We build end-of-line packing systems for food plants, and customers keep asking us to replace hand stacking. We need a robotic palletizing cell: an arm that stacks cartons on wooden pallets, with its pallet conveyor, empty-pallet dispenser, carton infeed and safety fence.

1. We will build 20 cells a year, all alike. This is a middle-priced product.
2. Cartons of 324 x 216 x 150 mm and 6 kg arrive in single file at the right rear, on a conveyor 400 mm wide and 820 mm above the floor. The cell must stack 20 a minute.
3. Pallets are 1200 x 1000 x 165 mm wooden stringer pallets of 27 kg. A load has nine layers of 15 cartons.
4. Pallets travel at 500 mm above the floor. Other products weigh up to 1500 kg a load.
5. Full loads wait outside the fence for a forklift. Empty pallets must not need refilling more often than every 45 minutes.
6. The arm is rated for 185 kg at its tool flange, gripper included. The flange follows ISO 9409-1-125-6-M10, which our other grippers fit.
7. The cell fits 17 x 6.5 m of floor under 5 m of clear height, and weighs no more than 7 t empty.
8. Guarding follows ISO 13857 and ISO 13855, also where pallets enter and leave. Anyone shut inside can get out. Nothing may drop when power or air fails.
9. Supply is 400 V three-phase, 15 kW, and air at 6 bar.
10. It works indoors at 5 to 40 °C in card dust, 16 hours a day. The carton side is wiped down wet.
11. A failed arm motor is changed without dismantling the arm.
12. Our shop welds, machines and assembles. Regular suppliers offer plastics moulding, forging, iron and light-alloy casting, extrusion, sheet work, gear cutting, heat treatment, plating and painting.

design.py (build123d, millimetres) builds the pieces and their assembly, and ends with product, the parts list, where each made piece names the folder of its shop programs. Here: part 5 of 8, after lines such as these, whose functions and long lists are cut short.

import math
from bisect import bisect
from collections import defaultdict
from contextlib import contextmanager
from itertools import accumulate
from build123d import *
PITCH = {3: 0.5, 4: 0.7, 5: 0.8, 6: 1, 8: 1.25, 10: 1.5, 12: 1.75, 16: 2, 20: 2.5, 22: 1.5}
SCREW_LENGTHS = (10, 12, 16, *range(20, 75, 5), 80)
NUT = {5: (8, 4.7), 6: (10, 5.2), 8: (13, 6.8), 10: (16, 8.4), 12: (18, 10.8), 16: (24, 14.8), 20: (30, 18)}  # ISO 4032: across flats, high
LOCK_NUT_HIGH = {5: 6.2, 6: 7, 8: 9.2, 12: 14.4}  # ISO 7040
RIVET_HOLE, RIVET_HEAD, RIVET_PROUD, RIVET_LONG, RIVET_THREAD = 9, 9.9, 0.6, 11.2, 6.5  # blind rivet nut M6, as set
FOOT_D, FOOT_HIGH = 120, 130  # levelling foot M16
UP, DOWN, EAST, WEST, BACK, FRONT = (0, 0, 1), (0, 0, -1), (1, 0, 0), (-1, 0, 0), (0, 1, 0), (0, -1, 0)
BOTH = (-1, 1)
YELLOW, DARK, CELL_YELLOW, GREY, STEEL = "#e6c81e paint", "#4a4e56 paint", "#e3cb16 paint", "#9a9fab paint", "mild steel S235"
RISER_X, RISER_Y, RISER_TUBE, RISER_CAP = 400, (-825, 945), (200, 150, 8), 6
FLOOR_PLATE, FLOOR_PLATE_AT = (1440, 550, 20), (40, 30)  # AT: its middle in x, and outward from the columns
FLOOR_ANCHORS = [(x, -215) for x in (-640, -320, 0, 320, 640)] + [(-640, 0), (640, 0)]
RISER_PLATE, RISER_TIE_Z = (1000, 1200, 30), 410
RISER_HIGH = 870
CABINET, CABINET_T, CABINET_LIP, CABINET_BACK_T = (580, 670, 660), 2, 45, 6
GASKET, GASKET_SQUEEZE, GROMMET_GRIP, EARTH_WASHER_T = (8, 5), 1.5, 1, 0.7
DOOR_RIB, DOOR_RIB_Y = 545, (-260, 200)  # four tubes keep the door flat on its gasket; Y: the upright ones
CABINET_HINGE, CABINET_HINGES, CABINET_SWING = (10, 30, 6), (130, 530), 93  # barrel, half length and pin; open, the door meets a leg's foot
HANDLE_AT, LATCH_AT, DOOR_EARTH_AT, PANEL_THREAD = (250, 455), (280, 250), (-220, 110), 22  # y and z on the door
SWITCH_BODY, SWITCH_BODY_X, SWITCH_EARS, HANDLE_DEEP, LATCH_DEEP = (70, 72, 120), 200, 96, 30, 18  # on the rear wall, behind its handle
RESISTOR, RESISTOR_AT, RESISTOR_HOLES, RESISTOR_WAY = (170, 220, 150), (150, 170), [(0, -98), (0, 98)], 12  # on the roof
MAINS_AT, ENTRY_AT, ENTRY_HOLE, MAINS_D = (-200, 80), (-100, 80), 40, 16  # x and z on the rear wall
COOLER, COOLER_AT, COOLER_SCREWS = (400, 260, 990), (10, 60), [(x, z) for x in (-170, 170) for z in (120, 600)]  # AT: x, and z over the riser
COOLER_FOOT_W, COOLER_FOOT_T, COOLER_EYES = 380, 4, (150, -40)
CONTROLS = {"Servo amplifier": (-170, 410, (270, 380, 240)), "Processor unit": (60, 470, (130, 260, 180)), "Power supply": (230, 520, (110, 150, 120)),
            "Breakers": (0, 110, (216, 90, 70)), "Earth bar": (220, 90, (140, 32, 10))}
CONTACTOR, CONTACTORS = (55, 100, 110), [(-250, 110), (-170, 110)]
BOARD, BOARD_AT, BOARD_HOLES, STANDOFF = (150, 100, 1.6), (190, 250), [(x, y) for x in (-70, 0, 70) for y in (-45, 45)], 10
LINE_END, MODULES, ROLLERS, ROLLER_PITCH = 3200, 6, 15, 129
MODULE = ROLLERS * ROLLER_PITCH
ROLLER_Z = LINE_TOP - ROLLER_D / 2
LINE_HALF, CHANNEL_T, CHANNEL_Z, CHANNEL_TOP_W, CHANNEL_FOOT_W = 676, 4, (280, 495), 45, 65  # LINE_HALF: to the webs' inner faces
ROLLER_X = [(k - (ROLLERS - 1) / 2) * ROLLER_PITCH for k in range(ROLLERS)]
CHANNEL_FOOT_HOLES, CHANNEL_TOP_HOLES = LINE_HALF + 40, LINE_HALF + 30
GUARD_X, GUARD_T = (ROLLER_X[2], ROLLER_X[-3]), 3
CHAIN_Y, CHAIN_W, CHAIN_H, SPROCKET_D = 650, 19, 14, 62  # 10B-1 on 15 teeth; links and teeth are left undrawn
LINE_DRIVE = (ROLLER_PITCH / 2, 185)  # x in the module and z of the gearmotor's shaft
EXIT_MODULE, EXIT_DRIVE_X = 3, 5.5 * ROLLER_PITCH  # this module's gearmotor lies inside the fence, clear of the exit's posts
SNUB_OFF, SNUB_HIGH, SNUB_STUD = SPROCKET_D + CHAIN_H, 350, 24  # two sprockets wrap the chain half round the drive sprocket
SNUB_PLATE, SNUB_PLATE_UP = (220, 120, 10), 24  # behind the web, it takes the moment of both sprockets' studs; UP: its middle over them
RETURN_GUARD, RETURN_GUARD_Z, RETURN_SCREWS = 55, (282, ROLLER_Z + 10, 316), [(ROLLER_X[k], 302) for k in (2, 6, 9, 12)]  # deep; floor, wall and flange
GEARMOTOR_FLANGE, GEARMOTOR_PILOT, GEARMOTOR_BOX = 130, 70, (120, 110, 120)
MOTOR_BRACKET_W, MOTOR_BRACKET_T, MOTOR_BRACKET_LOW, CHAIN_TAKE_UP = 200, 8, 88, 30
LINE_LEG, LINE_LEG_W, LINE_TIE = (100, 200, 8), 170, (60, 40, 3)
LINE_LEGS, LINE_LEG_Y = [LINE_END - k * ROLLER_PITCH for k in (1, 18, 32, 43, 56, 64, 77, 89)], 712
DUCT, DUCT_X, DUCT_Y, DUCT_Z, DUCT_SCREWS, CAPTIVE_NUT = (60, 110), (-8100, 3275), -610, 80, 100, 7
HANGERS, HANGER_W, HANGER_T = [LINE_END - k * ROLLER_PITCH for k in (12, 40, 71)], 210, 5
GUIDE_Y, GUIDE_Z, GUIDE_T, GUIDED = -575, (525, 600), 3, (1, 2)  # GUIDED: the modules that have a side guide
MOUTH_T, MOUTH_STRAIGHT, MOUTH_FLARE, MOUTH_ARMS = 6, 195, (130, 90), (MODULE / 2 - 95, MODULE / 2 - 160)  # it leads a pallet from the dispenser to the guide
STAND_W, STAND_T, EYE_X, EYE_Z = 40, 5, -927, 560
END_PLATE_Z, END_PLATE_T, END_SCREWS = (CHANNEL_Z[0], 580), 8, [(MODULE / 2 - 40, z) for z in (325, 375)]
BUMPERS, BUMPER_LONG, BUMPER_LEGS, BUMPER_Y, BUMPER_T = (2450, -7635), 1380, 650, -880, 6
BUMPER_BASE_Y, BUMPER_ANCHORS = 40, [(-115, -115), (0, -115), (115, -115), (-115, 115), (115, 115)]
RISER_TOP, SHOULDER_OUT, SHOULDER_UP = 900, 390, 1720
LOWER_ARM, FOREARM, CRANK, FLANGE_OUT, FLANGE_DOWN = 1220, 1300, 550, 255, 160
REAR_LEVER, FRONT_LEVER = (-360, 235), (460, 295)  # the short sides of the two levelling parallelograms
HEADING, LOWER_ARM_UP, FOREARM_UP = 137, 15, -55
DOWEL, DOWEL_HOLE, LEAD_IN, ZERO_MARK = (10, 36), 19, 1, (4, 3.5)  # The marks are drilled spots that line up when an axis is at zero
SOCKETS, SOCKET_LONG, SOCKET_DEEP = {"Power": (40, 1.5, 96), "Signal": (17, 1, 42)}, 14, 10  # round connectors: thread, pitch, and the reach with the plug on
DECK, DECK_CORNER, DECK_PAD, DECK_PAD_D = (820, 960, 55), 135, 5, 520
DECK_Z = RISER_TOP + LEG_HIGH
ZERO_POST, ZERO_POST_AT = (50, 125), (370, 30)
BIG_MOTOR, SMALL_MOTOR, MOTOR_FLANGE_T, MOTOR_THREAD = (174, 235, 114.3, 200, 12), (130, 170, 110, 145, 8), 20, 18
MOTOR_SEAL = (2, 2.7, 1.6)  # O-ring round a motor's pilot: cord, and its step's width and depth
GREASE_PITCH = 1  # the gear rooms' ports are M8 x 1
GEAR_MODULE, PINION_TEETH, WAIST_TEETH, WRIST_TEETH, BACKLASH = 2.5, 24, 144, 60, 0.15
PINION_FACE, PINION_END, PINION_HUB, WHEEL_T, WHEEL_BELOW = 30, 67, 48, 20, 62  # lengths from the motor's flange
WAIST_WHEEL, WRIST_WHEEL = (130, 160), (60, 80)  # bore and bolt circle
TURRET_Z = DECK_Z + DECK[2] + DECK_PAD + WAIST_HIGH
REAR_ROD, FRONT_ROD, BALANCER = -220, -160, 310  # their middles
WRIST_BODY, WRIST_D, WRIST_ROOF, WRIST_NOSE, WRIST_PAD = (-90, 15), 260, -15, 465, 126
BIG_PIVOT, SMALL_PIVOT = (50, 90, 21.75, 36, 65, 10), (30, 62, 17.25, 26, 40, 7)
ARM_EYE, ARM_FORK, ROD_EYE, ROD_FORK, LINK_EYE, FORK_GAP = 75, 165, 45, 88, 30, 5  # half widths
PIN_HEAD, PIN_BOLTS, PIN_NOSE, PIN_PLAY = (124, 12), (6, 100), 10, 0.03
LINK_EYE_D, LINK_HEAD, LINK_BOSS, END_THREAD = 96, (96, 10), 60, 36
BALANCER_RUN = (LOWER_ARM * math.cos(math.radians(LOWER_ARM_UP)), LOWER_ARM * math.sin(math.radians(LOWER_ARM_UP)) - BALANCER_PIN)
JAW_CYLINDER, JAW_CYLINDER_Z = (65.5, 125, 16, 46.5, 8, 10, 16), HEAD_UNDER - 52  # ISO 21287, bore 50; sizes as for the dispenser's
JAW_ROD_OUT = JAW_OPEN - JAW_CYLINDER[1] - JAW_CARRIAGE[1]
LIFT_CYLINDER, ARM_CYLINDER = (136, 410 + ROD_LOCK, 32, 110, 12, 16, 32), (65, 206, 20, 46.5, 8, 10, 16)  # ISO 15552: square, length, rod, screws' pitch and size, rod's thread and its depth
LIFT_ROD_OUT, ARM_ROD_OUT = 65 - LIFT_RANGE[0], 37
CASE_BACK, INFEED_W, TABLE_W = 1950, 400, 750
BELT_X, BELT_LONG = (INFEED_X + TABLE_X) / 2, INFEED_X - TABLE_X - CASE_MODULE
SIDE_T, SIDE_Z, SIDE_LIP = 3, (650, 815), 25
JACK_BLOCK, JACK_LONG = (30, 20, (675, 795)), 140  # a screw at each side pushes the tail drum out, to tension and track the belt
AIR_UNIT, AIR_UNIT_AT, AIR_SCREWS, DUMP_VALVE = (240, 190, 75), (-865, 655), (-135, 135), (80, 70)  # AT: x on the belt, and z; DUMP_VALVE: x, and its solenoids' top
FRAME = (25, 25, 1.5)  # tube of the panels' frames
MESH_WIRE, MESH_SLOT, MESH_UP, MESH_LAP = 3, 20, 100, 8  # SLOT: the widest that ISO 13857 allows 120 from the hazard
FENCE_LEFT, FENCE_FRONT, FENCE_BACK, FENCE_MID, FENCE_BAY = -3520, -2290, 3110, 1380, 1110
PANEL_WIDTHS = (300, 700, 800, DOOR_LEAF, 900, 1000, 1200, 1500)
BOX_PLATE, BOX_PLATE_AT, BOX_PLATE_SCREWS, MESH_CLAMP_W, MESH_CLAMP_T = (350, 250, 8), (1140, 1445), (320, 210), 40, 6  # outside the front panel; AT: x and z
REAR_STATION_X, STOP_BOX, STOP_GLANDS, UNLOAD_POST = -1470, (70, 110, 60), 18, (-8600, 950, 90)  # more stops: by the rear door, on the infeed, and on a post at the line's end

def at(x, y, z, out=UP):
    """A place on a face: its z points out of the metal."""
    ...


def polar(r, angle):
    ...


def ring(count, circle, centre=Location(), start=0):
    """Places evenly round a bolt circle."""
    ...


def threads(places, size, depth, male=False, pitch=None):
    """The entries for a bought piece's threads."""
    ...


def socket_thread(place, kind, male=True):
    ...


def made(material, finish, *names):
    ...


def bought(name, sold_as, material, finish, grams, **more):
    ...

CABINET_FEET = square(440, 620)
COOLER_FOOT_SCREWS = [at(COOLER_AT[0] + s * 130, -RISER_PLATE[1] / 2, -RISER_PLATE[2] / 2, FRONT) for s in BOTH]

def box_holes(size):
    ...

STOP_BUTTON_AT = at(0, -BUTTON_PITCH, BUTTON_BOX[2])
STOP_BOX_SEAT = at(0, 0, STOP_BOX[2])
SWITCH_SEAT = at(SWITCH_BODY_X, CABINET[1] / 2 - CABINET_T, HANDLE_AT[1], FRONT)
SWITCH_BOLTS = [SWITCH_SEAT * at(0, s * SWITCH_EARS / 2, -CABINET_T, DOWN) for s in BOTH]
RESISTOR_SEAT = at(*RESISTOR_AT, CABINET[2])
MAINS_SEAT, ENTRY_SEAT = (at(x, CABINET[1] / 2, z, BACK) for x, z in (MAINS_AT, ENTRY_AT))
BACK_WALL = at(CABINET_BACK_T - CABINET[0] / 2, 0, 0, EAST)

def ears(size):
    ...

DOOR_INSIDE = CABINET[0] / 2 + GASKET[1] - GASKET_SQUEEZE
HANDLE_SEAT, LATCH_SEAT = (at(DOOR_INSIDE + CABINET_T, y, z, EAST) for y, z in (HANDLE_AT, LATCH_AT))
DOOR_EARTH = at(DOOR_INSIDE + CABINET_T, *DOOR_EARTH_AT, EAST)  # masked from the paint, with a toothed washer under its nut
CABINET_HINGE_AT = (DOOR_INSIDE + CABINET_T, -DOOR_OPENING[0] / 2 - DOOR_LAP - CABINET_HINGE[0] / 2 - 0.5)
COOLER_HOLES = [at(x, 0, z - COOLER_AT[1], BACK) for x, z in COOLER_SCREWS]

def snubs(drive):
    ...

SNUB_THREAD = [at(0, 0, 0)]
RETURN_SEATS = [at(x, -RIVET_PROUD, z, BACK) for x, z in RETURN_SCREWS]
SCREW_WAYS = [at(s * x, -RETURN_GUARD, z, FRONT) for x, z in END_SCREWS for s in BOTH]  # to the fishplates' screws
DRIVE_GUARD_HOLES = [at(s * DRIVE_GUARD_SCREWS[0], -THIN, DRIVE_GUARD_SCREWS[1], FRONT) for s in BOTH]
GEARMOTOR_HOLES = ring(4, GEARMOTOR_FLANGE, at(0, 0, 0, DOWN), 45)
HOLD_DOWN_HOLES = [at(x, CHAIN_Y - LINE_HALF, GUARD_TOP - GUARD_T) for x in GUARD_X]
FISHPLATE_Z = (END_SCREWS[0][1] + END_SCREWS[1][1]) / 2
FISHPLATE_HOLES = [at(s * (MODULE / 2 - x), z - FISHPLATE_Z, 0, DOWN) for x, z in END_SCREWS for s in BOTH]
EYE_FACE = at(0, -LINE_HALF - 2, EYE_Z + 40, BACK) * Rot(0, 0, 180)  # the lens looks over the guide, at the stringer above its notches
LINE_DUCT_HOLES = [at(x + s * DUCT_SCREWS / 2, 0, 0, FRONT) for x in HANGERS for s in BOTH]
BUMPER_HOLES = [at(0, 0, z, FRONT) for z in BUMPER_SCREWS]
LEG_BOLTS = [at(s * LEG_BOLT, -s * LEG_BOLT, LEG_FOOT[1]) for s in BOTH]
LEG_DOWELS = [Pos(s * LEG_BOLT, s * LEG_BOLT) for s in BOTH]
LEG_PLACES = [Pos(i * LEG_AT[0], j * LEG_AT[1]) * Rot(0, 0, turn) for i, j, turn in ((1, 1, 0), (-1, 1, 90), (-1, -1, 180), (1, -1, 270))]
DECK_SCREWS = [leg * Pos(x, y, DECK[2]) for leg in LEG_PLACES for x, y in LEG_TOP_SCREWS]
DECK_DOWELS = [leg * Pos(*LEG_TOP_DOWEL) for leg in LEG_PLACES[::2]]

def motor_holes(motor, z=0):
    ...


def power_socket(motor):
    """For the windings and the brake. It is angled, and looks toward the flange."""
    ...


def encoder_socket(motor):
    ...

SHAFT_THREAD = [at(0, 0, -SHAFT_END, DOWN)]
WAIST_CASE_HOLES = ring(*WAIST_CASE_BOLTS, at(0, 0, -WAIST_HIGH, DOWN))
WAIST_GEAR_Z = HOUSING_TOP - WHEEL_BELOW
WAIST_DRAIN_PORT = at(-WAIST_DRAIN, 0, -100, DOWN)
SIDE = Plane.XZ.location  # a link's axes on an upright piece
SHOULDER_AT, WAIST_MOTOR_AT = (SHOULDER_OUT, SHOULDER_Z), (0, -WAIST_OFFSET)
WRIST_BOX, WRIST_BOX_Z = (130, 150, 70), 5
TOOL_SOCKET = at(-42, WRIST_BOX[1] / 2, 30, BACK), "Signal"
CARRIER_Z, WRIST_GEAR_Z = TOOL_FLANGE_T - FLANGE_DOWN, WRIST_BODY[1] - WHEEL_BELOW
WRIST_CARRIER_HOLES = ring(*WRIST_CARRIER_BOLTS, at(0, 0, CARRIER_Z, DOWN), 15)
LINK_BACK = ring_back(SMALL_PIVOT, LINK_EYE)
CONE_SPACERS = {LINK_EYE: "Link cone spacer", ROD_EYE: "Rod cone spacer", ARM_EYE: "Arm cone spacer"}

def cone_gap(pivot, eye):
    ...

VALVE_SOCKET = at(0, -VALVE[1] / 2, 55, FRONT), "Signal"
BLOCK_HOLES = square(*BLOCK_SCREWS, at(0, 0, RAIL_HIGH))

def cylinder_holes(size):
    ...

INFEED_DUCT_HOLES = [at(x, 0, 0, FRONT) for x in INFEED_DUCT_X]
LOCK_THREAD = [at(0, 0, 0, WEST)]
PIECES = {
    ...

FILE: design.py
    **bought("Foot pad", FOOT := "levelling foot M16, base 120, 1500 kg", "PA6", "black plastic", 170),
    **bought("Foot spindle", FOOT, STEEL, "zinc steel", 210, threads=threads([at(0, 0, FOOT_HIGH)], 16, FOOT_HIGH - 35, male=True)),
    **made(STEEL, "black paint", "Floor plate", "Riser column", "Column cap", "Riser beam", "Riser tie", "Riser plate"),
    **bought("Anchor M20", "resin-bonded floor stud M20 with nut and washer", "bolt steel 23MnB4", "zinc steel", 230),
    **made(STEEL, "zinc steel", "Box plate"),
    **made(STEEL, "#c4c7d0 paint", "Cooler foot"),
    **made("steel DC01", DARK, "Cabinet shell"),
    **made("steel DC01", DARK, "Cabinet back"),
    **made("steel DC01", "#b5b3ae paint", "Cabinet door"),
    **made("FR4", "green plastic", "Stop board"),
    **bought("Reset box", "reset box with lit push button and safety bus node, 24 V", "PC", "#dcb414 plastic", 800),
    **bought("Button box", "control station with two selector switches and safety bus node, 24 V", "PC", "#d8dae0 plastic", 650, threads=threads([STOP_BUTTON_AT], 22, 20)),
    **bought("Stop button", "emergency stop button 22 mm, two NC contacts", "PA6", "#c8232c plastic", 55, threads=threads([Pos()], 22, 18, male=True)),
    **bought("Stop box", "enclosure for a 22 mm stop button, with two glands and safety bus node, 24 V", "PC", "#dcb414 plastic", 260, threads=threads([STOP_BOX_SEAT], 22, 20)),
    **bought("Teach pendant", "teach pendant with stop button, three-position enabling switch and 15 m cable, 24 V 10 W", "ABS", "dark grey plastic", 1300),
    **bought("Pendant holder", "wall holder for a teach pendant", "ABS", "black plastic", 280),
    **bought("Main switch", "main switch 3 pole 400 V 40 A with wall foot, terminal shrouds and door-coupling shaft", "PA6", "black plastic", 450),
    **bought("Switch handle", "door-coupling rotary handle with door interlock, lockable when off", "PA6", "black plastic", 90, threads=threads([Pos()], PANEL_THREAD, 14, True, PITCH[22])),
    **bought("Cabinet latch", LATCH := "sealed quarter-turn cabinet lock M22 with square 8, cranked cam, and stops and detents at both ends", "zinc", "chrome", 35, threads=threads([Pos()], PANEL_THREAD, LATCH_DEEP, True)),
    **bought("Latch cam", LATCH, STEEL, "zinc steel", 40),
    **bought("Cabinet hinge knuckle", "weld-on hinge 10 x 60, the frame's half", STEEL, DARK, 15),
    **bought("Cabinet hinge socket", "weld-on hinge 10 x 60, the door's half", STEEL, "#b5b3ae paint", 19),
    **bought("Cabinet hinge pin", "knurled hinge pin 6 x 58 with head", "stainless steel 304", "stainless steel", 14),
    **bought("Brake resistor", "braking resistor 500 W in a vented housing, with thermal switch and sealing foot", "steel DC01", "#c4c7d0 paint", 3200),
    **bought("Switch nut", "panel ring nut M22 x 1.5", "PA6", "black plastic", 4, threads=threads([at(0, 0, 8)], 22, 8)),
    **bought("Servo amplifier", "four-axis servo amplifier 400 V, 3 x 80 A and 20 A peak, with brake chopper and fan", "aluminium 6063-T6", "#d8c030 plastic", 18000),
    **bought("Processor unit", "robot and cell controller with safety-rated axis and zone limits, two safe relay outputs, safety bus and field bus, 24 V 60 W", "ABS V0", "#d8c030 plastic", 3000),
    **bought("Power supply", "power supply 400 V to 24 V 20 A", "aluminium 5052-H32", "aluminium", 1500),
    **bought("Breakers", "four circuit breakers 3 pole 400 V on a rail: 32 A, 16 A, 6 A and 2 A", "PA6-GF30 V0", "grey plastic", 1600),
    **bought("Earth bar", "earth terminal bar, 10 ways", "brass C360", "brass", 250),
    **bought("Air unit", "air service unit G1/2 with lockable shut-off, filter, regulator 6 bar, gauge and monitored two-channel dump valve 24 V 8 W", "aluminium A380", "#a9b2ba paint", 3500),
    **bought("Contactor", "contactor 3 pole 400 V 40 A with mirror contact, coil 24 V 7 W", "PA6-GF30 V0", "grey plastic", 650),
    **bought("Cooling unit", "wall-mounted cabinet cooling unit 400 V 700 W with fans", "steel DC01", "#c4c7d0 paint", 39000, threads=threads(COOLER_HOLES, 8, 16)),
    **bought("Large grommet", "split sealing grommet for a 70 hole and eight leads, IP54", "rubber EPDM", "black rubber", 30),
    **bought("Small grommet", "split sealing grommet for a 40 hole and seven leads, IP54", "rubber EPDM", "black rubber", 11),
    **bought("Mains gland", "cable gland M40 x 1.5 with strain relief, IP68", "PA6", "grey plastic", 60, threads=threads([Pos()], ENTRY_HOLE, 12, True, 1.5)),
    **bought("Gland nut", "lock nut M40 x 1.5 for a cable gland", "PA6", "grey plastic", 8, threads=threads([at(0, 0, 7)], ENTRY_HOLE, 7, pitch=1.5)),
    **bought("Door gasket", "self-adhesive soft cellular rubber foam strip 8 x 5, ASTM D1056 2A1", "rubber EPDM", "black rubber", 14),
    **bought("Earth washer", "toothed contact washer DIN 6798 A 6.4", "spring steel", "zinc steel", 0.4),
    **bought("Board standoff", "hexagon standoff M3 x 10, male and female", "brass C360", "brass", 2, threads=threads([at(0, 0, STANDOFF)], 3, 7) + threads([at(0, 0, 0)], 3, 5, male=True)),
    **made(STEEL, "zinc steel", "Line channel", "Motor bracket", "Chain guard", "Line leg", "Line tie", "Fishplate", "End plate", "Pallet guide", "Guide arm", "Photocell stand", "Duct hanger"),
    **made(STEEL, CELL_YELLOW, "Bumper beam", "Bumper leg", "Bumper base"),
    **bought("Anchor M12", "resin-bonded floor stud M12 with nut and washer", "bolt steel 23MnB4", "zinc steel", 50),
    **bought("Line duct", "cable trunking 60 x 110 with lid, flat bend, foot and captive nuts, coupled lengths", "galvanised steel DX51D", "zinc steel", 34500, threads=threads(LINE_DUCT_HOLES, 6, CAPTIVE_NUT)),
    **bought("Hold down", "polyethylene chain guide strip with threaded inserts, cut to length", "HDPE", "black plastic", 980, threads=threads(HOLD_DOWN_HOLES, 6, 15)),
    **bought("Photocell", "diffuse photocell 24 V 1 W with bracket", "ABS", "#23427a plastic", 45),
    **bought("End roller", PALLET_ROLLER := "pallet conveyor roller 80 x 3, 1352 long, spring-loaded axle, sprocket 10B z15, 5 kN", STEEL, "#9fb0bd paint", 8200),
    **bought("End roller axle", PALLET_ROLLER, STEEL, "zinc steel", 3300),
    **bought("Pallet roller", PALLET_ROLLER + ", complete", STEEL, "#9fb0bd paint", 11500),
    **bought("Line chain", "roller chain 10B-1, 270 pitches, with connecting link", "steel C45", "blackened steel", 4000),
    **bought("Exit chain", "roller chain 10B-1, 270 pitches, with connecting link", "steel C45", "blackened steel", 4000),
    **bought("Hole plug", "snap-in plug for a 15 hole", "LDPE", "black plastic", 1.2),
    **bought("Gearmotor", LINE_MOTOR := "worm gear motor 400 V 0.55 kW 48 rpm 80 N m with brake, starter and thermal protector", "aluminium A380", "grey paint", 13000, threads=threads(GEARMOTOR_HOLES, 8, 18)),
    **bought("Gearmotor sprocket", LINE_MOTOR, "steel C45", "blackened steel", 1000),
    **made("ductile iron", DARK, "Pedestal leg"),
    **made("ductile iron", DARK, "Pedestal top"),
    **made("steel C45", DARK, "Zeroing post"),
    **made("ductile iron", YELLOW, "Turret", "Lower arm", "Crank", "Drive rod"),
    **made("aluminium A356", YELLOW, "Forearm", "Wrist", "Rear level rod", "Front level rod", "Elbow plate"),
    **made(STEEL, YELLOW, "Motor plate"),
    **made("case-hardening steel 16MnCr5", "ground steel", "Pinion"),
    **made("alloy steel 42CrMo4", "steel", "Waist gear"),
    **made("alloy steel 42CrMo4", "steel", "Wrist gear"),
    **made("steel C45", "blackened steel", "Pinion washer", "Waist pipe", "Wrist pipe", "Tool flange", "Link cap", "Link spacer", "Elbow spacer", "Elbow cap"),
    **made("alloy steel 42CrMo4", "blackened steel", "Link cone spacer"),
    **made("steel C45", "blackened steel", "Rod cone spacer", "Arm cone spacer"),
    **made("alloy steel 42CrMo4", "blackened steel", "Rod pin", "Wrist pin", "Elbow shaft", "Link pin"),
    **made("steel C45", YELLOW, "Rod sleeve", "Wrist sleeve", "Balancer eye", "Balancer head", "Balancer gland"),
    **made("structural steel S355", YELLOW, "Balancer barrel"),
    **made("cast iron", "cast iron", "Balancer piston"),
    **made("hardened shaft steel", "chrome", "Balancer rod"),
    **made("spring steel", "blackened steel", "Balancer spring"),
    **bought("Balancer bush", "wrapped bronze bush 36 x 40 x 25", "phosphor bronze", "bronze", 50),
    **bought("Wear band", "PTFE piston guide tape 20 x 1.55, ISO 10766, cut to length", "PTFE", "black plastic", 42, flexible=True),
    **bought("Rod wiper", "metal-cased rod wiper 36 x 44 x 6", "rubber NBR", "black rubber", 6),
    **bought("Wrist pipe seal", "rotary shaft seal 38 x 52 x 7", "rubber NBR", "black rubber", 8),
    **bought("Power plug", "keyed power plug M40, 8 pole, 600 V 70 A, IP67", "zinc", "zinc steel", 380, threads=socket_thread(Pos(), "Power", False)),
    **bought("Signal plug", "keyed plug M17, with a 17-pole signal or a 7-pole 14 A power insert, IP67", "zinc", "zinc steel", 45, threads=socket_thread(Pos(), "Signal", False)),
    "Waist O ring": {"bought": "ORING 380x3"},
    "Waist pipe O ring": {"bought": "ORING 98x3"},
    "Wrist O ring": {"bought": "ORING 182x2"},
    "Balancer stud": {"bought": "ROD M20x55"},
    "Flange O ring": {"bought": "ORING 297x3"},
    "Carrier O ring": {"bought": "ORING 230x3"},
    "Arm motor O ring": {"bought": "ORING 114x2"},
    "Wrist motor O ring": {"bought": "ORING 110x2"},
    **bought("Vent plug", "collared screw plug M8 x 1, DIN 908, with its copper ring", STEEL, "zinc steel", 6, threads=threads([at(0, 0, 0)], 8, 7, True, GREASE_PITCH)),
    **bought("Breather", "sintered bronze breather filter M8 x 1", "phosphor bronze", "bronze", 7, threads=threads([at(0, 0, 0)], 8, 6, True, GREASE_PITCH)),
    **bought("Conduit strap", "rubber cable strap 20 x 2 with buckle", "rubber EPDM", "black rubber", 12),
    **{k: v for size, motor, sold_as, grams in (("Arm", BIG_MOTOR, "AC servo motor 400 V 5.5 kW 40 N m 4000 rpm with 24 V brake and absolute encoder", (24000, 8500, 2600, 700)),
                                         ("Wrist", SMALL_MOTOR, "AC servo motor 400 V 1.4 kW 8 N m 4000 rpm with 24 V brake and absolute encoder", (8200, 3200, 1200, 400)))
       for k, v in {**bought(f"{size} motor stator", sold_as, "electrical steel M270-35A", "black paint", grams[0], threads=socket_thread(*power_socket(motor))),
                    **bought(f"{size} motor rotor", sold_as, "steel C45", "steel", grams[1], threads=threads(SHAFT_THREAD, 8, 22)),
                    **bought(f"{size} motor brake", sold_as, "steel C45", "zinc steel", grams[2]),
                    **bought(f"{size} motor encoder", sold_as, "PBT-GF30", "#c8232c plastic", grams[3], threads=socket_thread(*encoder_socket(motor)))}.items()},
    **bought("Shaft key", "parallel key DIN6885 A 8 x 7 x 40", "steel C45", "steel", 17),
    **bought("Waist reducer case", WAIST_REDUCER := "hollow cycloidal reducer 28.5:1, 4900 N m, with main bearings and seals", "alloy steel 42CrMo4", "black paint", 33000, threads=threads(WAIST_CASE_HOLES, 12, 26)),
    **bought("Waist reducer carrier", WAIST_REDUCER, "alloy steel 42CrMo4", "steel", 92000, threads=threads([WAIST_DRAIN_PORT], 8, 10, pitch=GREASE_PITCH)),
    **bought("Waist reducer input", WAIST_REDUCER, "alloy steel 42CrMo4", "steel", 5500, threads=threads(ring(6, WAIST_WHEEL[1], at(0, 0, WAIST_GEAR_Z)), 6, 18)),
    **bought("Arm reducer case", ARM_REDUCER := "two-stage cycloidal reducer 171:1, 5390 N m, with main bearings and seals", "alloy steel 42CrMo4", "steel", 23000),
    **bought("Arm reducer carrier", ARM_REDUCER, "alloy steel 42CrMo4", "steel", 32000),
    **bought("Arm reducer input", ARM_REDUCER, "alloy steel 42CrMo4", "steel", 1300),
    **bought("Wrist reducer case", WRIST_REDUCER := "hollow cycloidal reducer 31.5:1, 490 N m, with main bearings and seals", "alloy steel 42CrMo4", YELLOW, 3600),
    **bought("Wrist reducer carrier", WRIST_REDUCER, "alloy steel 42CrMo4", "steel", 10000, threads=threads(WRIST_CARRIER_HOLES, 10, 22)),
    **bought("Wrist reducer input", WRIST_REDUCER, "alloy steel 42CrMo4", "steel", 1400, threads=threads(ring(6, WRIST_WHEEL[1], at(0, 0, WRIST_GEAR_Z)), 6, 18)),
    **bought("Large bearing cup", "taper roller bearing 30210, 50 x 90 x 21.75", "bearing steel 100Cr6", "ground steel", 190),
    **bought("Large bearing cone", "taper roller bearing 30210, 50 x 90 x 21.75", "bearing steel 100Cr6", "ground steel", 350),
    **bought("Small bearing cup", "taper roller bearing 30206, 30 x 62 x 17.25", "bearing steel 100Cr6", "ground steel", 90),
    **bought("Small bearing cone", "taper roller bearing 30206, 30 x 62 x 17.25", "bearing steel 100Cr6", "ground steel", 140),
    **bought("Large seal", "rotary shaft seal 65 x 90 x 10", "rubber NBR", "black rubber", 25),
    **bought("Small seal", "rotary shaft seal 40 x 62 x 7", "rubber NBR", "black rubber", 12),
    **bought("Grease nipple", "straight cone-head grease nipple M8 x 1, DIN 71412", "free-cutting steel 11SMnPb30", "zinc steel", 4.4, threads=threads([at(0, 0, 0)], 8, 5.5, True, GREASE_PITCH)),
    **bought("Battery box", "encoder battery and junction box, 6 V, 4 cells", "ABS", "#8e2a18 plastic", 700),
    **bought("Wrist box", "junction box 130 x 150 x 70 with a 24 V tool socket and an air coupling, IP65", "aluminium A380", YELLOW, 1200, threads=socket_thread(*TOOL_SOCKET)),
    **made("aluminium 6061-T6", "anodised aluminium", "Head adaptor", "Head plate", "Head beam", "Fixed jaw", "Moving jaw", "Jaw carriage"),
    **bought("Jaw cylinder", COMPACT := "short air cylinder ISO 21287, 50 x 80, with lengthened rod and end sensors, 1057 N pull at 6 bar", "aluminium 6063-T6", "anodised aluminium", 850, threads=threads(cylinder_holes(JAW_CYLINDER), 8, 16)),
    **bought("Jaw cylinder rod", COMPACT, "steel C45", "chrome", 290, threads=threads([at(0, 0, JAW_ROD_OUT)], *JAW_CYLINDER[5:])),
    **bought("Valve block", "solenoid valve block 5/2 with check valves and pressure switch, 24 V 3 W", "aluminium 6061-T6", "dark grey paint", 1300, threads=socket_thread(*VALVE_SOCKET)),
    **bought("Dowel pin", "dowel pin ISO 8734 10 m6 x 36", "bearing steel 100Cr6", "ground steel", 22),
    **made(STEEL, GREY, "Outrigger", "Outrigger cap", "Upright", "Cross beam", "Cylinder base", "Carriage plate", "Lift lug", "Cylinder lug"),
    **made(STEEL, "#a8261e paint", "Slider", "Slider rib", "Pallet arm", "Pallet arm cap"),
    **made(STEEL, "zinc steel", "Pallet finger"),
    **made("steel DC01", GREY, "Hood", "Hood back", "Hood side"),
    **bought("Lift rail", "profile rail 25 x 560 with two low carriages, 26 kN each", "bearing steel 100Cr6", "ground steel", 1900),
    **bought("Lift block", "profile rail 25 x 560 with two low carriages, 26 kN each", "bearing steel 100Cr6", "ground steel", 600, threads=threads(BLOCK_HOLES, 6, 10)),
    **bought("Arm rail", "profile rail 25 x 300 with a low carriage, 26 kN", "bearing steel 100Cr6", "ground steel", 1000),
    **bought("Arm block", "profile rail 25 x 300 with a low carriage, 26 kN", "bearing steel 100Cr6", "ground steel", 600, threads=threads(BLOCK_HOLES, 6, 10)),
    **bought("Lift cylinder", LIFT := "ISO air cylinder 125 x 250 with rod lock and sensors, 7363 N at 6 bar", "aluminium 6063-T6", "anodised aluminium", 9500, threads=threads(cylinder_holes(LIFT_CYLINDER), 12, 24)),
    **bought("Lift cylinder rod", LIFT, "steel C45", "chrome", 3200, threads=threads([at(0, 0, LIFT_ROD_OUT)], *LIFT_CYLINDER[5:])),
    **bought("Spreading cylinder", SPREAD := "profile air cylinder 50 x 100 with female rod thread and sensors, 1178 N at 6 bar", "aluminium 6063-T6", "anodised aluminium", 1135, threads=threads(cylinder_holes(ARM_CYLINDER), 8, 16)),
    **bought("Spreading cylinder rod", SPREAD, "steel C45", "chrome", 615, threads=threads([at(0, 0, ARM_ROD_OUT)], *ARM_CYLINDER[5:])),
    **bought("Dispenser box", "field bus valve box with three 5/3 solenoid valves and a 3/2 for the rod lock, 24 V 8 W", "aluminium A380", "#a9b2ba paint", 2600),
    **made("stainless steel 304", "stainless steel", "Roller side", "Belt side", "Infeed spacer", "Table spacer", "Drive plate", "Case post", "Post sleeve", "Case guide", "Backstop",
           "Belt bed", "Joint plate", "Case eye stand", "Band guard"),
    **{k: v for name, sold_as, grams in (("Infeed end roller", "conveyor roller 50 x 1.5, 400 long, spring-loaded axle", (700, 350)), ("Table end roller", "conveyor roller 50 x 1.5, 750 long, spring-loaded axle", (1350, 660)),
                                         ("Drum motor", "drum motor 80 x 400, 400 V 0.3 kW 0.8 m/s 11 N m, journals 25 with flats 20, with cable gland, brake, starter and thermal protector", (6000, 1650)),
                                         ("Tail drum", "tail drum 80 x 400 with bearings, journals 25 with flats 20", (2400, 1700)))
       for k, v in {**bought(name, sold_as, "stainless steel 304", "#9fb0c8 paint", grams[0]),
                    **bought(f"{name} axle", sold_as, "stainless steel 304", "stainless steel", grams[1])}.items()},
    "Jack screw": {"bought": f"ISO4017 M8x{JACK_LONG}"},
    "Nut M8": {"bought": "ISO4032 M8"},
    **bought("Infeed roller", "conveyor roller 50 x 1.5, 400 long, spring-loaded axle, complete", "stainless steel 304", "#9fb0c8 paint", 1050),
    **bought("Table roller", "conveyor roller 50 x 1.5, 750 long, spring-loaded axle, complete", "stainless steel 304", "#9fb0c8 paint", 2010),
    **bought("Infeed belt", "endless conveyor belt 380 x 2", "rubber NBR", "#41595c rubber", 7800),
    **bought("Drive band", "endless flat belt 40 x 2", "rubber NBR", "black rubber", 480),
    **bought("Infeed motor", INFEED_MOTOR := "helical gear motor 400 V 0.25 kW 80 rpm 28 N m with starter and thermal protector", "aluminium A380", "#8f98a3 paint", 8500, threads=threads(GEARMOTOR_HOLES, 8, 16)),
    **bought("Infeed pulley", INFEED_MOTOR, "aluminium 6061-T6", "aluminium", 1300),
    **bought("Side cover", "snap-in cover for a 50 hole", "LDPE", "grey plastic", 14),
    **bought("Knob", "mushroom knob 56 with stud M6 x 20", "PA6", "#2a62b8 plastic", 50, threads=threads([Pos()], 6, 20, male=True)),
    **bought("Tube foot", "levelling foot base 104 with threaded insert for tube 48", "PA6", "dark grey plastic", 320),
    **bought("Table foot", "levelling foot base 104 with a fixing lug and threaded insert for tube 48", "PA6", "dark grey plastic", 350),
    **bought("Tube plug", "ribbed end plug for tube 48 x 2", "LDPE", "dark grey plastic", 10),
    **bought("Bipod", "two-leg conveyor support base with feet and clamp for tube 48", "PA6-GF30", "black plastic", 1500),
    **bought("Guide bracket", "adjustable guide rail bracket with clamp for rod 16", "PA6-GF30", "#2a3040 plastic", 200),
    **bought("Motor switch", "enclosed motor isolator switch 400 V 16 A", "PC", "#d8dae0 plastic", 450),
    **bought("Infeed duct", "stainless cable trunking 60 x 60 with lid and captive nuts", "stainless steel 304", "#7b7d80 paint", 11500, threads=threads(INFEED_DUCT_HOLES, 6, CAPTIVE_NUT)),
    **made(STEEL, "black paint", "Fence post", "Hung post", "Post foot", "Post cap", "Panel stile", "Short stile", "Door header", "Wide door header", *(f"Panel rail {w}" for w in PANEL_WIDTHS)),
    **{f"Mesh {w}": {"bought": f"welded wire mesh 23 x 100 x 3, cut for a panel of {w}", "material": "mild steel S235", "finish": "black paint", "grams": round(6.1 * (w - 80))} for w in PANEL_WIDTHS},
    **{f"Mesh short {w}": {"bought": f"welded wire mesh 23 x 100 x 3, cut for a short panel of {w}", "material": "mild steel S235", "finish": "black paint", "grams": round(3.4 * (w - 80))} for w in (700, 800)},
    **{k: v for name, hand in (("Door", "right"), ("Left", "left")) for half in ("pin", "socket")
       for k, v in bought(f"{name} hinge {half}", f"weld-on lift-off hinge 16 x 100, {hand}", STEEL, "zinc steel", 110).items()},
    **bought("Door lock", GUARD_LOCK := "guard lock with solenoid bolt, escape release, coded safety switch and safety bus node, 24 V 6 W", "PA6-GF30", "black plastic", 600, threads=threads(LOCK_THREAD, 6, 14)),
    **bought("Escape release", GUARD_LOCK, "PA6", "#c8232c plastic", 20),
    **bought("Door handle", "weld-on bow handle 160", STEEL, "black paint", 200),
    **bought("Lock actuator", "coded strike with door stop for a guard lock", "zinc", "black paint", 300),
    **bought("Request box", "entry request station with two push buttons, 24 V", "PC", "#d8dae0 plastic", 500),
    **bought("Anchor M10", "resin-bonded floor stud M10 with nut and washer", "bolt steel 23MnB4", "zinc steel", 30),
    **made(STEEL, CELL_YELLOW, "Barrier post", "Barrier foot", "Barrier cap"),
    **bought("Light curtain", "safety light curtain 1200 mm, type 4, with muting, fixed blanking and safety bus node, 24 V 5 W", "aluminium 6063-T6", "#c98a1c paint", 1400),
    **bought("Muting arm", "muting sensor arm with two beams for exit only, with bracket, 24 V 2 W", "aluminium 6063-T6", "#c98a1c paint", 650),
    **bought("Shoot bolt case", SHOOT := "weld-on shoot bolt 12, throw 30, with a ball detent at both ends", STEEL, "black paint", 600),
    **bought("Shoot bolt", SHOOT, STEEL, "zinc steel", 520),
    **bought("Snub sprocket", "idler sprocket 10B z15 on a sealed ball bearing, with tapped stud", "steel C45", "blackened steel", 450, threads=threads(SNUB_THREAD, 12, 24)),
    **made(STEEL, "zinc steel", "Mesh clamp", "Guide mouth", "Snub plate"),
    **made("galvanised steel DX51D", "zinc steel", "Return guard", "Drive guard"),
    **made(STEEL, "black paint", "Door keep"),
    **made("steel DC01", "black paint", "Infeed screen"),
    **made(STEEL, GREY, "Stack stop", "Stop stay", "Stop cap", "Stack eye bracket"),
    **made("steel DC01", DARK, "Cabinet floor", "Cabinet front"),
    **made(STEEL, "#b5b3ae paint", "Door rib"),
    **made(STEEL, "zinc steel", "Exit channel", "Chain cap"),
    **made("galvanised steel DX51D", "zinc steel", "Exit return guard"),
    **made(STEEL, GREY, "Heel", "Heel plate"),
    **made("stainless steel 304", "stainless steel", "Drum holder", "Jack block", "Table tie", "Roller pan", "Tail pan"),
    **bought("Stringer pallet", "wooden stringer pallet 1200 x 1000", "pine", "#cdb9a8 paint", 27000, prop=True),
    **bought("Carton", "filled carton 324 x 216 x 150", "card", "#b4b8dc paint", 6000, prop=True),
    **bought("Carton layer", "layer of 15 filled cartons", "card", "#b4b8dc paint", 90000, prop=True),
}


# ---- Erection: each copy is entered once, with its place, its body and its way in
PLACES, BODIES = defaultdict(list), defaultdict(list, cell=[])
JOINS, JOINTS, LOOPS, COUPLES, DRIVES, SPRINGS, CABLES, MOUNTED, ORDER = ([] for _ in range(9))
BENCH, GROUPS = [ORDER], []


def way_of(place, way=UP):
    return [round(v, 6) for v in (place * Pos(*way)).position - place.position]


def spot(place):
    return [round(v, 4) for v in place.position]


def enter(name, place, body="cell"):
    PLACES[name].append(place)
    BODIES[body].append(copy := f"{name}-{len(PLACES[name])}")
    return copy


def step(names, way, travel):
    BENCH[-1].append({"put": names, "from": list(way), "travel": travel})


def put(name, place, way=UP, travel=100, body="cell"):
    """One step of the order: a copy, or a list of copies that don't touch each other."""
    names = [enter(name, p, body) for p in (place if isinstance(place, list) else [place])]
    step(names, way, travel)
    return names if isinstance(place, list) else names[0]


def unit(place, way, travel, *parts):
    """The parts (name, body) of a bought unit, in one step."""
    names = [enter(name, place, body) for name, body in parts]
    step(names, way, travel)
    return names


def along_axes(name, places, travel, body="cell"):
    """Copies that each come in along their own z; those that point the same way are one step."""
    sets, first = defaultdict(list), len(PLACES[name])
    for place in places:
        sets[tuple(round(v, 5) + 0.0 for v in way_of(place))].append(enter(name, place, body))
    for way, some in sets.items():
        step(some, way, travel)
    return [f"{name}-{first + k + 1}" for k in range(len(places))]


def screws(size, length, places, body="cell", travel=None):
    """Socket screws: class 12.9 on the arm, 8.8 elsewhere. Those without a lock nut are set with thread locker."""
    PIECES[name := f"Screw M{size}x{length}"] = {"bought": f"ISO4762 M{size}x{length}"}
    return along_axes(name, places, travel or length + 2, body)


def bolt_length(size, grip):
    return next(n for n in SCREW_LENGTHS if n >= grip + LOCK_NUT_HIGH[size] + PITCH[size] / 2)


def lock_nuts(size, grip, places, body="cell"):
    along_axes(f"Lock nut M{size}", [p * at(0, 0, -grip, DOWN) for p in places], bolt_length(size, grip) - grip + 1, body)


def bolts(size, grip, places, body="cell"):
    """Screws through walls too thin for a thread, each with a lock nut."""
    screws(size, bolt_length(size, grip), places, body)
    lock_nuts(size, grip, places, body)


def dowels(places, body="cell"):
    """Half of each stands out of the face."""
    return along_axes("Dowel pin", [p * Pos(0, 0, -DOWEL[1] / 2) for p in places], DOWEL_HOLE + 1, body)


def rivet_nuts(seats):
    """seats: (copy, place on its wall)."""
    for (wall, _), insert in zip(seats, along_axes("Rivet nut", [place for _, place in seats], RIVET_LONG + 2)):
        join("crimp", wall, insert)


def route(*moves, **more):
    """The last step's way in, as straight moves from its place outward."""
    BENCH[-1][-1] = {"put": BENCH[-1][-1]["put"], "path": [list(move) for move in moves], **more}


def anchors(name, places):
    MOUNTED.extend(put(name, places, UP, 80))


def level_foot(frame, place, under):
    """A foot in a nut that is welded under the frame, with a lock nut."""
    join("weld", frame, put("Nut M16", place * Pos(0, 0, under - NUT[16][1]), DOWN, 20))
    put("Nut M16", place * Pos(0, 0, under - 2 * NUT[16][1]), DOWN, 20)
    MOUNTED.append(unit(place, DOWN, FOOT_HIGH - under + 20, ("Foot pad", "cell"), ("Foot spindle", "cell"))[0])


@contextmanager
def aside(title, way, travel):
    """What is put inside is built on the bench, and then brought in as one."""
    GROUPS.append(title)
    name = f"{title} {GROUPS.count(title)}"
    BENCH.append([])
    yield
    steps = BENCH.pop()
    BENCH[-1].append({"group": name, "steps": steps})
    step(["@" + name], way, travel)


def join(kind, first, *others):
    JOINS.extend([first, other, kind] for other in others)


def joint(name, kind, on, moves, place, axis=UP, **more):
    JOINTS.append({"name": name, "type": kind, "on": on, "moves": moves, "at": spot(place), "axis": way_of(place, axis), **more})


def cable(d, finish, *runs):
    """runs: (body, place, corners in the place's own axes). Each corner is bent to six diameters, where there is room."""
    points = [(body, (place * Pos(*p)).position) for body, place, corners in runs for p in corners]
    steps, through = [b[1] - a[1] for a, b in zip(points, points[1:])], []
    for k, (body, p) in enumerate(points):
        u, v = steps[max(k - 1, 0)], steps[min(k, len(steps) - 1)]
        reach = min(6 * d, u.length * (0.9 if k == 1 else 0.45), v.length * (0.9 if k == len(steps) - 1 else 0.45))
        ends = [(p, u.normalized())] if u is v else [(p - u.normalized() * reach, u.normalized()), (p + v.normalized() * reach, v.normalized())]
        through += [[body, [round(c, 2) for c in q], [round(c, 4) for c in way]] for q, way in ends]
    CABLES.append({"d": d, "finish": finish, "through": through})


def copies(name, piece):
    return [Compound(piece.wrapped.Moved(place.wrapped)) if isinstance(piece, Compound) else Solid(piece.wrapped.Moved(place.wrapped)) for place in PLACES[name]]


BOX_WALL = at(BOX_PLATE_AT[0], FENCE_FRONT - FRAME[1] / 2 - 2 * MESH_WIRE, BOX_PLATE_AT[1], FRONT)
REAR_WALL = at(REAR_STATION_X, FENCE_BACK + FRAME[1] / 2 + 2 * MESH_WIRE, BOX_PLATE_AT[1], BACK) * Rot(0, 0, 180)
AIR_WALL = at(BELT_X + AIR_UNIT_AT[0], CASE_BACK - INFEED_W - SIDE_T, AIR_UNIT_AT[1], FRONT)
ON_RISER, THROUGH_DOOR = Pos(0, 0, RISER_TOP), (CABINET[0], 0, 0)
CABINET_HINGE_PLACES = [ON_RISER * Pos(*CABINET_HINGE_AT, z) for z in CABINET_HINGES]


def hang_box(name, size, place, body="cell"):
    box = put(name, place, way_of(place), 30, body)
    screws(6, 16, [place * Pos(x, y, 10) for x, y in box_holes(size)], body)
    return box


def erect_riser():
    floors = [Pos(FLOOR_PLATE_AT[0], y + s * FLOOR_PLATE_AT[1]) * Rot(0, 0, 90 + 90 * s) for y, s in zip(RISER_Y, BOTH)]
    with aside("riser", UP, 100):
        plates, columns = put("Floor plate", floors), {}
        for floor, y in zip(plates, RISER_Y):
            for s in BOTH:
                columns[s, y] = put("Riser column", Pos(s * RISER_X, y, FLOOR_PLATE[2]))
                join("weld", columns[s, y], floor, put("Column cap", Pos(s * RISER_X, y, RISER_HIGH - RISER_CAP)))
            join("weld", put("Riser tie", at(RISER_TUBE[0] / 2 - RISER_X, y, RISER_TIE_Z, EAST) * Rot(0, 0, 90), UP, 500), columns[-1, y], columns[1, y])
        beams = put("Riser beam", [at(s * RISER_X, RISER_Y[0] + RISER_TUBE[1] / 2, RISER_HIGH - RISER_TUBE[1] / 2, BACK) for s in BOTH], UP, 200)
        for beam, s in zip(beams, BOTH):
            join("weld", beam, *(columns[s, y] for y in RISER_Y))
        join("weld", put("Riser plate", ON_RISER), *beams)
    anchors("Anchor M20", [floor * Pos(x, y) for floor in floors for x, y in FLOOR_ANCHORS])


def erect_controller():
    wall, (_, wide, high) = ON_RISER * BACK_WALL, CABINET
    with aside("cabinet", UP, 100):
        shell = put("Cabinet shell", ON_RISER)
        floor = put("Cabinet floor", ON_RISER, DOWN, 20)
        ends = put("Cabinet back", wall, WEST, 20), put("Cabinet front", ON_RISER, EAST, 20)
        join("weld", shell, floor, *ends)
        join("weld", floor, *ends)
        join("weld", ends[1], *(knuckles := put("Cabinet hinge knuckle", CABINET_HINGE_PLACES, EAST, 20)))
        put("Brake resistor", roof := ON_RISER * RESISTOR_SEAT, UP, 20)
        bolts(5, 10 + CABINET_T, [roof * Pos(x, y, 10) for x, y in RESISTOR_HOLES])
        join("press", shell, put("Large grommet", ON_RISER * Pos(0, 0, high), UP, 10), put("Small grommet", ON_RISER * ENTRY_SEAT, BACK, 10))
        put("Mains gland", ON_RISER * MAINS_SEAT, BACK, 20)
        put("Gland nut", ON_RISER * MAINS_SEAT * Pos(0, 0, -CABINET_T - 7))
        route((0, -60, 0), THROUGH_DOOR)
    for s in BOTH:
        screws(8, 16, [ON_RISER * p * Pos(0, 0, CABINET_T) for p in CABINET_FEET if s * p.position.Y > 0])
        route((0, 0, 50), (0, -40 * s, 0), THROUGH_DOOR)
    put("Cooler foot", ON_RISER * Pos(COOLER_AT[0], 0), FRONT, 130)
    screws(8, 16, [ON_RISER * p * Pos(0, 0, COOLER_FOOT_T) for p in COOLER_FOOT_SCREWS])
    put("Cooling unit", ON_RISER * Pos(COOLER_AT[0], -wide / 2, COOLER_AT[1]), FRONT, 300)
    screws(8, 16, [ON_RISER * at(COOLER_AT[0] + x, CABINET_T - wide / 2, z, BACK) for x, z in COOLER_SCREWS])
    route((0, 60, 0), THROUGH_DOOR)
    for name, (y, z, size) in [*CONTROLS.items(), *(("Contactor", (*c, CONTACTOR)) for c in CONTACTORS)]:
        put(name, wall * Pos(y, z), EAST, 600)
        screws(5, 10, [wall * Pos(y, z, 4) * ear for ear in ears(size)])
    posts = [wall * Pos(*BOARD_AT) * Pos(*hole) for hole in BOARD_HOLES]
    put("Board standoff", posts, EAST, 10)
    put("Stop board", wall * Pos(*BOARD_AT, STANDOFF), EAST, 600)
    screws(3, 6, [p * Pos(0, 0, STANDOFF + BOARD[2]) for p in posts])
    put("Main switch", ON_RISER * SWITCH_SEAT)
    route((0, -40, 0), THROUGH_DOOR)
    bolts(6, CABINET_T + 4, [ON_RISER * p for p in SWITCH_BOLTS])
    route((0, -40, 0), THROUGH_DOOR)
    cabinet_door(knuckles)


def cabinet_door(knuckles):
    """It carries only the switch's handle and an earth lead; all that is live stays on the fixed walls."""
    body, middle, half = "cabinet door", CABINET[2] / 2, FRAME[0] / 2
    cam = put("Latch cam", latch := ON_RISER * LATCH_SEAT, body="cabinet latch")
    route((0, -30, 0), (60, 0, 0))
    with aside("cabinet door", EAST, 60):
        door = put("Cabinet door", ON_RISER, body=body)
        level = put("Door rib", [ON_RISER * at(DOOR_INSIDE - half, -DOOR_RIB / 2, middle + s * (DOOR_RIB / 2 + half), BACK) for s in BOTH], WEST, 30, body)
        upright = put("Door rib", [ON_RISER * Pos(DOOR_INSIDE - half, y, middle - DOOR_RIB / 2) for y in DOOR_RIB_Y], WEST, 30, body)
        join("weld", door, *level, *upright)
        join("weld", door, *put("Cabinet hinge socket", CABINET_HINGE_PLACES, EAST, 20, body))
        join("glue", door, put("Door gasket", ON_RISER, WEST, 50, body))
        put("Switch handle", ON_RISER * HANDLE_SEAT, EAST, 40, body)
        housing = put("Cabinet latch", latch, EAST, 40, body)
        put("Switch nut", [ON_RISER * seat * Pos(0, 0, -CABINET_T - 8) for seat in (HANDLE_SEAT, LATCH_SEAT)], WEST, 40, body)
        screws(6, 16, [stud := ON_RISER * DOOR_EARTH], body)
        put("Earth washer", stud * at(0, 0, -CABINET_T, DOWN), WEST, 20, body)
        lock_nuts(6, CABINET_T + EARTH_WASHER_T, [stud], body)
        route((-20, 0, 0))
    for knuckle, pin in zip(knuckles, put("Cabinet hinge pin", CABINET_HINGE_PLACES, UP, 70)):
        join("press", knuckle, pin)
    joint(body, "hinge", "cell", body, CABINET_HINGE_PLACES[0], DOWN, range=[0, CABINET_SWING], holds_by="hand", after={"cabinet latch": 90})
    joint("cabinet latch", "hinge", body, "cabinet latch", latch, DOWN, range=[0, 90], holds_by=[housing, cam])


MODULE_PLACES = [Pos(LINE_END - (m + 0.5) * MODULE, 0) for m in range(MODULES)]
DRIVE_X = [EXIT_DRIVE_X if m == EXIT_MODULE else LINE_DRIVE[0] for m in range(MODULES)]

LINE_SHAFTS = [middle * at(x, LINE_HALF + MOTOR_BRACKET_T, LINE_DRIVE[1], BACK) for middle, x in zip(MODULE_PLACES, DRIVE_X)]


def photocell(place):
    put("Photocell", place, way_of(place), 20)
    screws(5, 12, [place * Pos(0, 0, 6)])


def channel_screws(x, sides=BOTH, length=12):
    """A pair in the channel's foot; they come in from its open side."""
    for s in sides:
        screws(8, length, places := [at(x + i * ROLLER_PITCH / 2, s * CHANNEL_FOOT_HOLES, CHANNEL_Z[0] + CHANNEL_T) for i in BOTH])
        route((0, 0, length + 2), (0, 36 * s, 0))
    return places


def leg_frame(x):
    with aside("leg frame", DOWN, 100):
        tie = put("Line tie", at(x, LINE_LEG[0] / 2 - LINE_LEG_Y, 170, BACK))
        for s in BOTH:
            join("weld", tie, leg := put("Line leg", Pos(x, s * LINE_LEG_Y, CHANNEL_Z[0]) * Rot(0, 0, 90 - 90 * s), (0, s, 0), 30))
            level_foot(leg, Pos(x, s * LINE_LEG_Y), CHANNEL_Z[0] - LINE_LEG[1])
    channel_screws(x)


def line_module(m):
    middle, drive, back = MODULE_PLACES[m], f"line drive {m + 1}", Pos(0, LINE_HALF)
    channel, loop, guard = ("Exit channel", "Exit chain", "Exit return guard") if m == EXIT_MODULE else ("Line channel", "Line chain", "Return guard")
    shaft, chain, bracket = LINE_SHAFTS[m], f"{loop}-{len(PLACES[loop]) + 1}", middle * Pos(DRIVE_X[m], LINE_HALF)
    put(channel, middle * back)
    put("Motor bracket", bracket, DOWN, 30)
    channel_screws(shaft.position.X, [1])
    motor, sprocket = unit(shaft, BACK, 150, ("Gearmotor", "cell"), ("Gearmotor sprocket", drive))
    screws(8, 20, ring(4, GEARMOTOR_FLANGE, shaft * at(0, 0, -MOTOR_BRACKET_T, DOWN), 45))
    joint(drive, "hinge", "cell", drive, shaft)
    DRIVES.append({"joint": drive, "by": [motor, sprocket], "rated": 80, "peak": 160, "speed": 288, "brake": True})
    put("Pallet roller", [middle * at(x, 0, ROLLER_Z, BACK) for x in ROLLER_X[1:-1]], FRONT, 30)
    for x in (ROLLER_X[0], ROLLER_X[-1]):
        driven_roller("End roller", middle * at(x, 0, ROLLER_Z, BACK), drive, sprocket, chain)
    put("Line channel", middle * Rot(0, 0, 180) * back, FRONT, 30)
    put("Snub sprocket", idlers := [middle * at(x, LINE_HALF, z, BACK) for x, z in snubs(DRIVE_X[m])], FRONT, 30)
    put("Snub plate", middle * at(DRIVE_X[m], LINE_HALF + CHANNEL_T + SNUB_PLATE[2], SNUB_HIGH, FRONT), BACK, 80)
    screws(12, 35, [idler * Pos(0, 0, CHANNEL_T + SNUB_PLATE[2]) for idler in idlers])
    BENCH[-1].append({"put": [enter(loop, middle * Pos(0, CHAIN_Y))], "in_place": "wound"})
    with aside("return guard", FRONT, 80):
        tray = put(guard, middle * back)
        rivet_nuts([(tray, middle * back * seat) for seat in RETURN_SEATS])
    route((0, -80, 0), (0, 0, -200))
    screws(6, 16, [middle * back * seat * Pos(0, 0, RIVET_PROUD + CHANNEL_T) for seat in RETURN_SEATS])
    put("Drive guard", bracket, FRONT, 80)
    screws(6, 10, [bracket * p for p in DRIVE_GUARD_HOLES])
    with aside("chain guard", UP, 70):
        put("Chain guard", middle * back)
        put("Hold down", middle * back, DOWN, 40)
        screws(6, 16, [middle * back * p * Pos(0, 0, GUARD_T) for p in HOLD_DOWN_HOLES])
    bolts(8, GUARD_T + CHANNEL_T, [middle * at(x, CHANNEL_TOP_HOLES, CHANNEL_Z[1] + GUARD_T) for x in GUARD_X])
    for x in LINE_LEGS:
        if abs(x - middle.position.X) < MODULE / 2:
            leg_frame(x)
    guide, stations = ("Pallet guide", GUARD_X) if m in GUIDED else ("Guide mouth", [-x for x in MOUTH_ARMS if m == 0])
    eye, arms = middle * Pos(EYE_X, 0), [middle * Pos(x, 0) for x in stations]
    if arms:
        with aside("pallet guide", UP, 30):
            join("weld", put(guide, middle), *put("Guide arm", arms, FRONT, 40))
    put("Photocell stand", eye, UP, 30)
    photocell(eye * EYE_FACE)
    bolts(8, STAND_T + CHANNEL_T, [p * Pos(0, -CHANNEL_TOP_HOLES, CHANNEL_Z[1] + STAND_T) for p in (eye, *arms)])
    return tray


def driven_roller(name, place, drive, driver, belt, **more):
    body = f"{name.lower()} {len(PLACES[name]) + 1}"
    _, shell = unit(place, FRONT, 30, (f"{name} axle", "cell"), (name, body))
    joint(body, "hinge", "cell", body, place)
    COUPLES.append({"follows": body, "drive": drive, "between": [shell, driver], "belt": belt, **more})


def erect_pallet_line():
    with aside("module", EAST, MODULE):  # this one is pushed in under the riser
        trays = {1: line_module(1)}
    for m in (0, *range(2, MODULES)):
        with aside("module", UP, 620):
            trays[m] = line_module(m)
    splices = [at(LINE_END - m * MODULE, s * (LINE_HALF + CHANNEL_T), FISHPLATE_Z, (0, s, 0)) for m in range(1, MODULES) for s in BOTH]
    along_axes("Fishplate", splices, 80)
    screws(8, 12, [splice * p * Pos(0, 0, CHANNEL_T) for splice in splices for p in FISHPLATE_HOLES], travel=RETURN_GUARD + 100)
    put("End plate", MODULE_PLACES[-1], WEST, 100)
    screws(8, 12, [MODULE_PLACES[-1] * at(-x, s * (LINE_HALF + CHANNEL_T), z, (0, s, 0)) for x, z in END_SCREWS for s in BOTH])
    put("Chain cap", MODULE_PLACES[0], EAST, 100)
    screws(8, 12, [MODULE_PLACES[0] * at(x, LINE_HALF + CHANNEL_T, z, BACK) for x, z in END_SCREWS])
    for m, tray in trays.items():
        join("snap", tray, *put("Hole plug", [MODULE_PLACES[m] * Pos(0, LINE_HALF) * way for way in SCREW_WAYS], FRONT, 20))
    for x in HANGERS:
        put("Duct hanger", Pos(x, 0), DOWN, 20)
        lock_nuts(8, CHANNEL_T + HANGER_T, channel_screws(x, [-1], bolt_length(8, CHANNEL_T + HANGER_T)))
    duct = Pos(0, DUCT_Y, DUCT_Z)
    put("Line duct", duct, EAST, LINE_END - DUCT_X[0] + 100)
    screws(6, 12, [duct * p * Pos(0, 0, HANGER_T) for p in LINE_DUCT_HOLES])


def erect_bumpers():
    for x in BUMPERS:
        legs = [Pos(x + s * BUMPER_LEGS / 2, BUMPER_Y) for s in BOTH]
        for leg in legs:
            with aside("bumper leg", FRONT, 200):
                join("weld", base := put("Bumper base", leg * Pos(0, BUMPER_BASE_Y)), put("Bumper leg", leg))
            MOUNTED.append(base)
            anchors("Anchor M12", [leg * Pos(a, b + BUMPER_BASE_Y) for a, b in BUMPER_ANCHORS])
        put("Bumper beam", Pos(x, BUMPER_Y), FRONT, 120)
        bolts(12, 2 * BUMPER_T, [leg * p for leg in legs for p in BUMPER_HOLES])
        route((0, 88, 0), (0, 0, 400))


WAIST = Pos(0, 0, TURRET_Z) * Rot(0, 0, HEADING)
SHOULDER = WAIST * SIDE * Pos(*SHOULDER_AT)
ELBOW = SHOULDER * Pos(*polar(LOWER_ARM, LOWER_ARM_UP))
WRIST = ELBOW * Pos(*polar(FOREARM, FOREARM_UP))
WRIST_UPRIGHT = WRIST * SIDE.inverse()
FLANGE_AXIS = WRIST_UPRIGHT * Pos(FLANGE_OUT, 0)
WRIST_BOX_PLACE = WRIST_UPRIGHT * at(WRIST_NOSE, 0, WRIST_BOX_Z, EAST)
HEAD = FLANGE_AXIS * Rot(0, 0, -HEADING) * Pos(0, 0, -FLANGE_DOWN)
LOWER_ARM_PLACE, FOREARM_PLACE = SHOULDER * Rot(0, 0, LOWER_ARM_UP), ELBOW * Rot(0, 0, FOREARM_UP)
CRANK_PLACE = SHOULDER * Rot(0, 0, FOREARM_UP + 180)
ROD_PLACE = SHOULDER * Pos(*polar(CRANK, FOREARM_UP + 180)) * Rot(0, 0, LOWER_ARM_UP)
REAR_ROD_PLACE = SHOULDER * Pos(*REAR_LEVER, REAR_ROD) * Rot(0, 0, LOWER_ARM_UP)
FRONT_ROD_PLACE = ELBOW * Pos(*FRONT_LEVER, FRONT_ROD) * Rot(0, 0, FOREARM_UP)
BALANCER_PLACE = ELBOW * Pos(0, 0, BALANCER) * Rot(0, 0, 180 + math.degrees(math.atan2(*BALANCER_RUN[::-1])))
RIGHT, LEFT, FLIP = way_of(SHOULDER), way_of(SHOULDER, DOWN), Rot(180, 0, 0)


def servo(size, place, fixed, rotor, turn=0):
    """A motor with its key, on the bench; turn: how its encoder's cap is set."""
    parts = [enter(f"{size} motor {part}", place * Rot(0, 0, turn * (part == "encoder")), rotor if part == "rotor" else fixed) for part in ("stator", "rotor", "brake", "encoder")]
    step(parts, way_of(place), 10)
    join("press", parts[1], put("Shaft key", place, way_of(place, EAST), 10, rotor))
    put(f"{size} motor O ring", place * Pos(0, 0, -MOTOR_SEAL[2] / 2), way_of(place, DOWN), 80, fixed)
    joint(rotor, "hinge", fixed, rotor, place)
    return parts[:2]


def plug_in(frame, sockets, body):
    for place, kind in sockets:
        put(f"{kind} plug", frame * place, way_of(frame * place), SOCKET_LONG, body)


def grease_ports(frame, ports, body):
    for name, port in zip(("Grease nipple", "Vent plug"), ports):
        put(name, frame * port, way_of(frame * port), 12, body)


def spur_drive(size, place, fixed, axis, sleeve, carrier, wheel, ratio, turn=0):
    """Motor and pinion on the centre gear of a hollow reducer."""
    rotor, motor = f"{axis} rotor", BIG_MOTOR if size == "Arm" else SMALL_MOTOR
    with aside("motor", UP, 100):
        pair = servo(size, place, fixed, rotor, turn)
        pinion = put("Pinion", place, DOWN, 60, rotor)
        put("Pinion washer", place * at(0, 0, -PINION_END, DOWN), DOWN, 10, rotor)
        screws(8, 25, [place * at(0, 0, -PINION_END - 4, DOWN)], rotor)
    screws(motor[4], 35, [place * p for p in motor_holes(motor, MOTOR_FLANGE_T)], fixed, motor[1] + 90)
    plug_in(place, [power_socket(motor)], fixed)
    plug_in(place * Rot(0, 0, turn), [encoder_socket(motor)], fixed)
    COUPLES.append({"follows": f"{axis} input", "drive": axis, "ratio": ratio, "between": [sleeve, carrier], "unit": True})
    COUPLES.append({"follows": rotor, "drive": f"{axis} input", "ratio": -(WAIST_TEETH if size == "Arm" else WRIST_TEETH) / PINION_TEETH, "between": [pinion, wheel]})
    return pair


def bearings(link, pivot, middle, half, body, pin_body):
    """Two taper roller bearings back to back, the spacer that sets their preload, and their seals."""
    size = "Large" if pivot is BIG_PIVOT else "Small"
    for side in (middle, middle * FLIP):
        seat = side * Pos(0, 0, half - pivot[3])
        if side is not middle:
            put(CONE_SPACERS[half], side * Pos(0, 0, -cone_gap(pivot, half) / 2), way_of(side), 2 * half, pin_body)
        cup, _ = unit(seat, way_of(side), 45, (f"{size} bearing cup", body), (f"{size} bearing cone", pin_body))
        join("press", link, cup, put(f"{size} seal", seat, way_of(side), 20, body))


def fork_pivot(name, middle, eye, fork, body):
    """The pin comes from the left, its sleeve from the right."""
    put(f"{name} pin", middle, LEFT, 2 * fork, body)
    screws(8, 25, ring(*PIN_BOLTS, middle * at(0, 0, -fork - PIN_HEAD[1], DOWN)), body)
    put(f"{name} sleeve", middle, RIGHT, fork, body)
    screws(16, 80 if name == "Rod" else 130, [middle * Pos(0, 0, fork + 9)], body)


def link_pivot(middle, body):
    """middle: the eye's middle, with z toward the boss."""
    put("Link pin", middle, way_of(middle, DOWN), 140, body)
    put("Link cap", middle * Pos(0, 0, LINK_EYE + FORK_GAP + LINK_BOSS), way_of(middle), 12, body)
    screws(16, 40, [middle * Pos(0, 0, LINK_EYE + FORK_GAP + LINK_BOSS + LINK_HEAD[1])], body)


def link_eye(link, middle, body, pin_body):
    bearings(link, SMALL_PIVOT, middle, LINK_EYE, body, pin_body)
    put("Link spacer", middle * Pos(0, 0, LINK_BACK), way_of(middle), 20, pin_body)


def erect_pedestal():
    legs = [Pos(0, 0, RISER_TOP) * leg for leg in LEG_PLACES]
    dowels([leg * p for leg in legs for p in LEG_DOWELS])
    put("Pedestal leg", legs)
    screws(20, 55, [leg * bolt for leg in legs for bolt in LEG_BOLTS])
    deck = Pos(0, 0, DECK_Z)
    dowels([deck * p for p in DECK_DOWELS])
    put("Pedestal top", deck)
    screws(16, 80, [deck * p for p in DECK_SCREWS])
    put("Zeroing post", deck * Pos(*ZERO_POST_AT, DECK[2]))
    screws(16, 130, [deck * Pos(*ZERO_POST_AT, DECK[2] + ZERO_POST[1] - 20)])
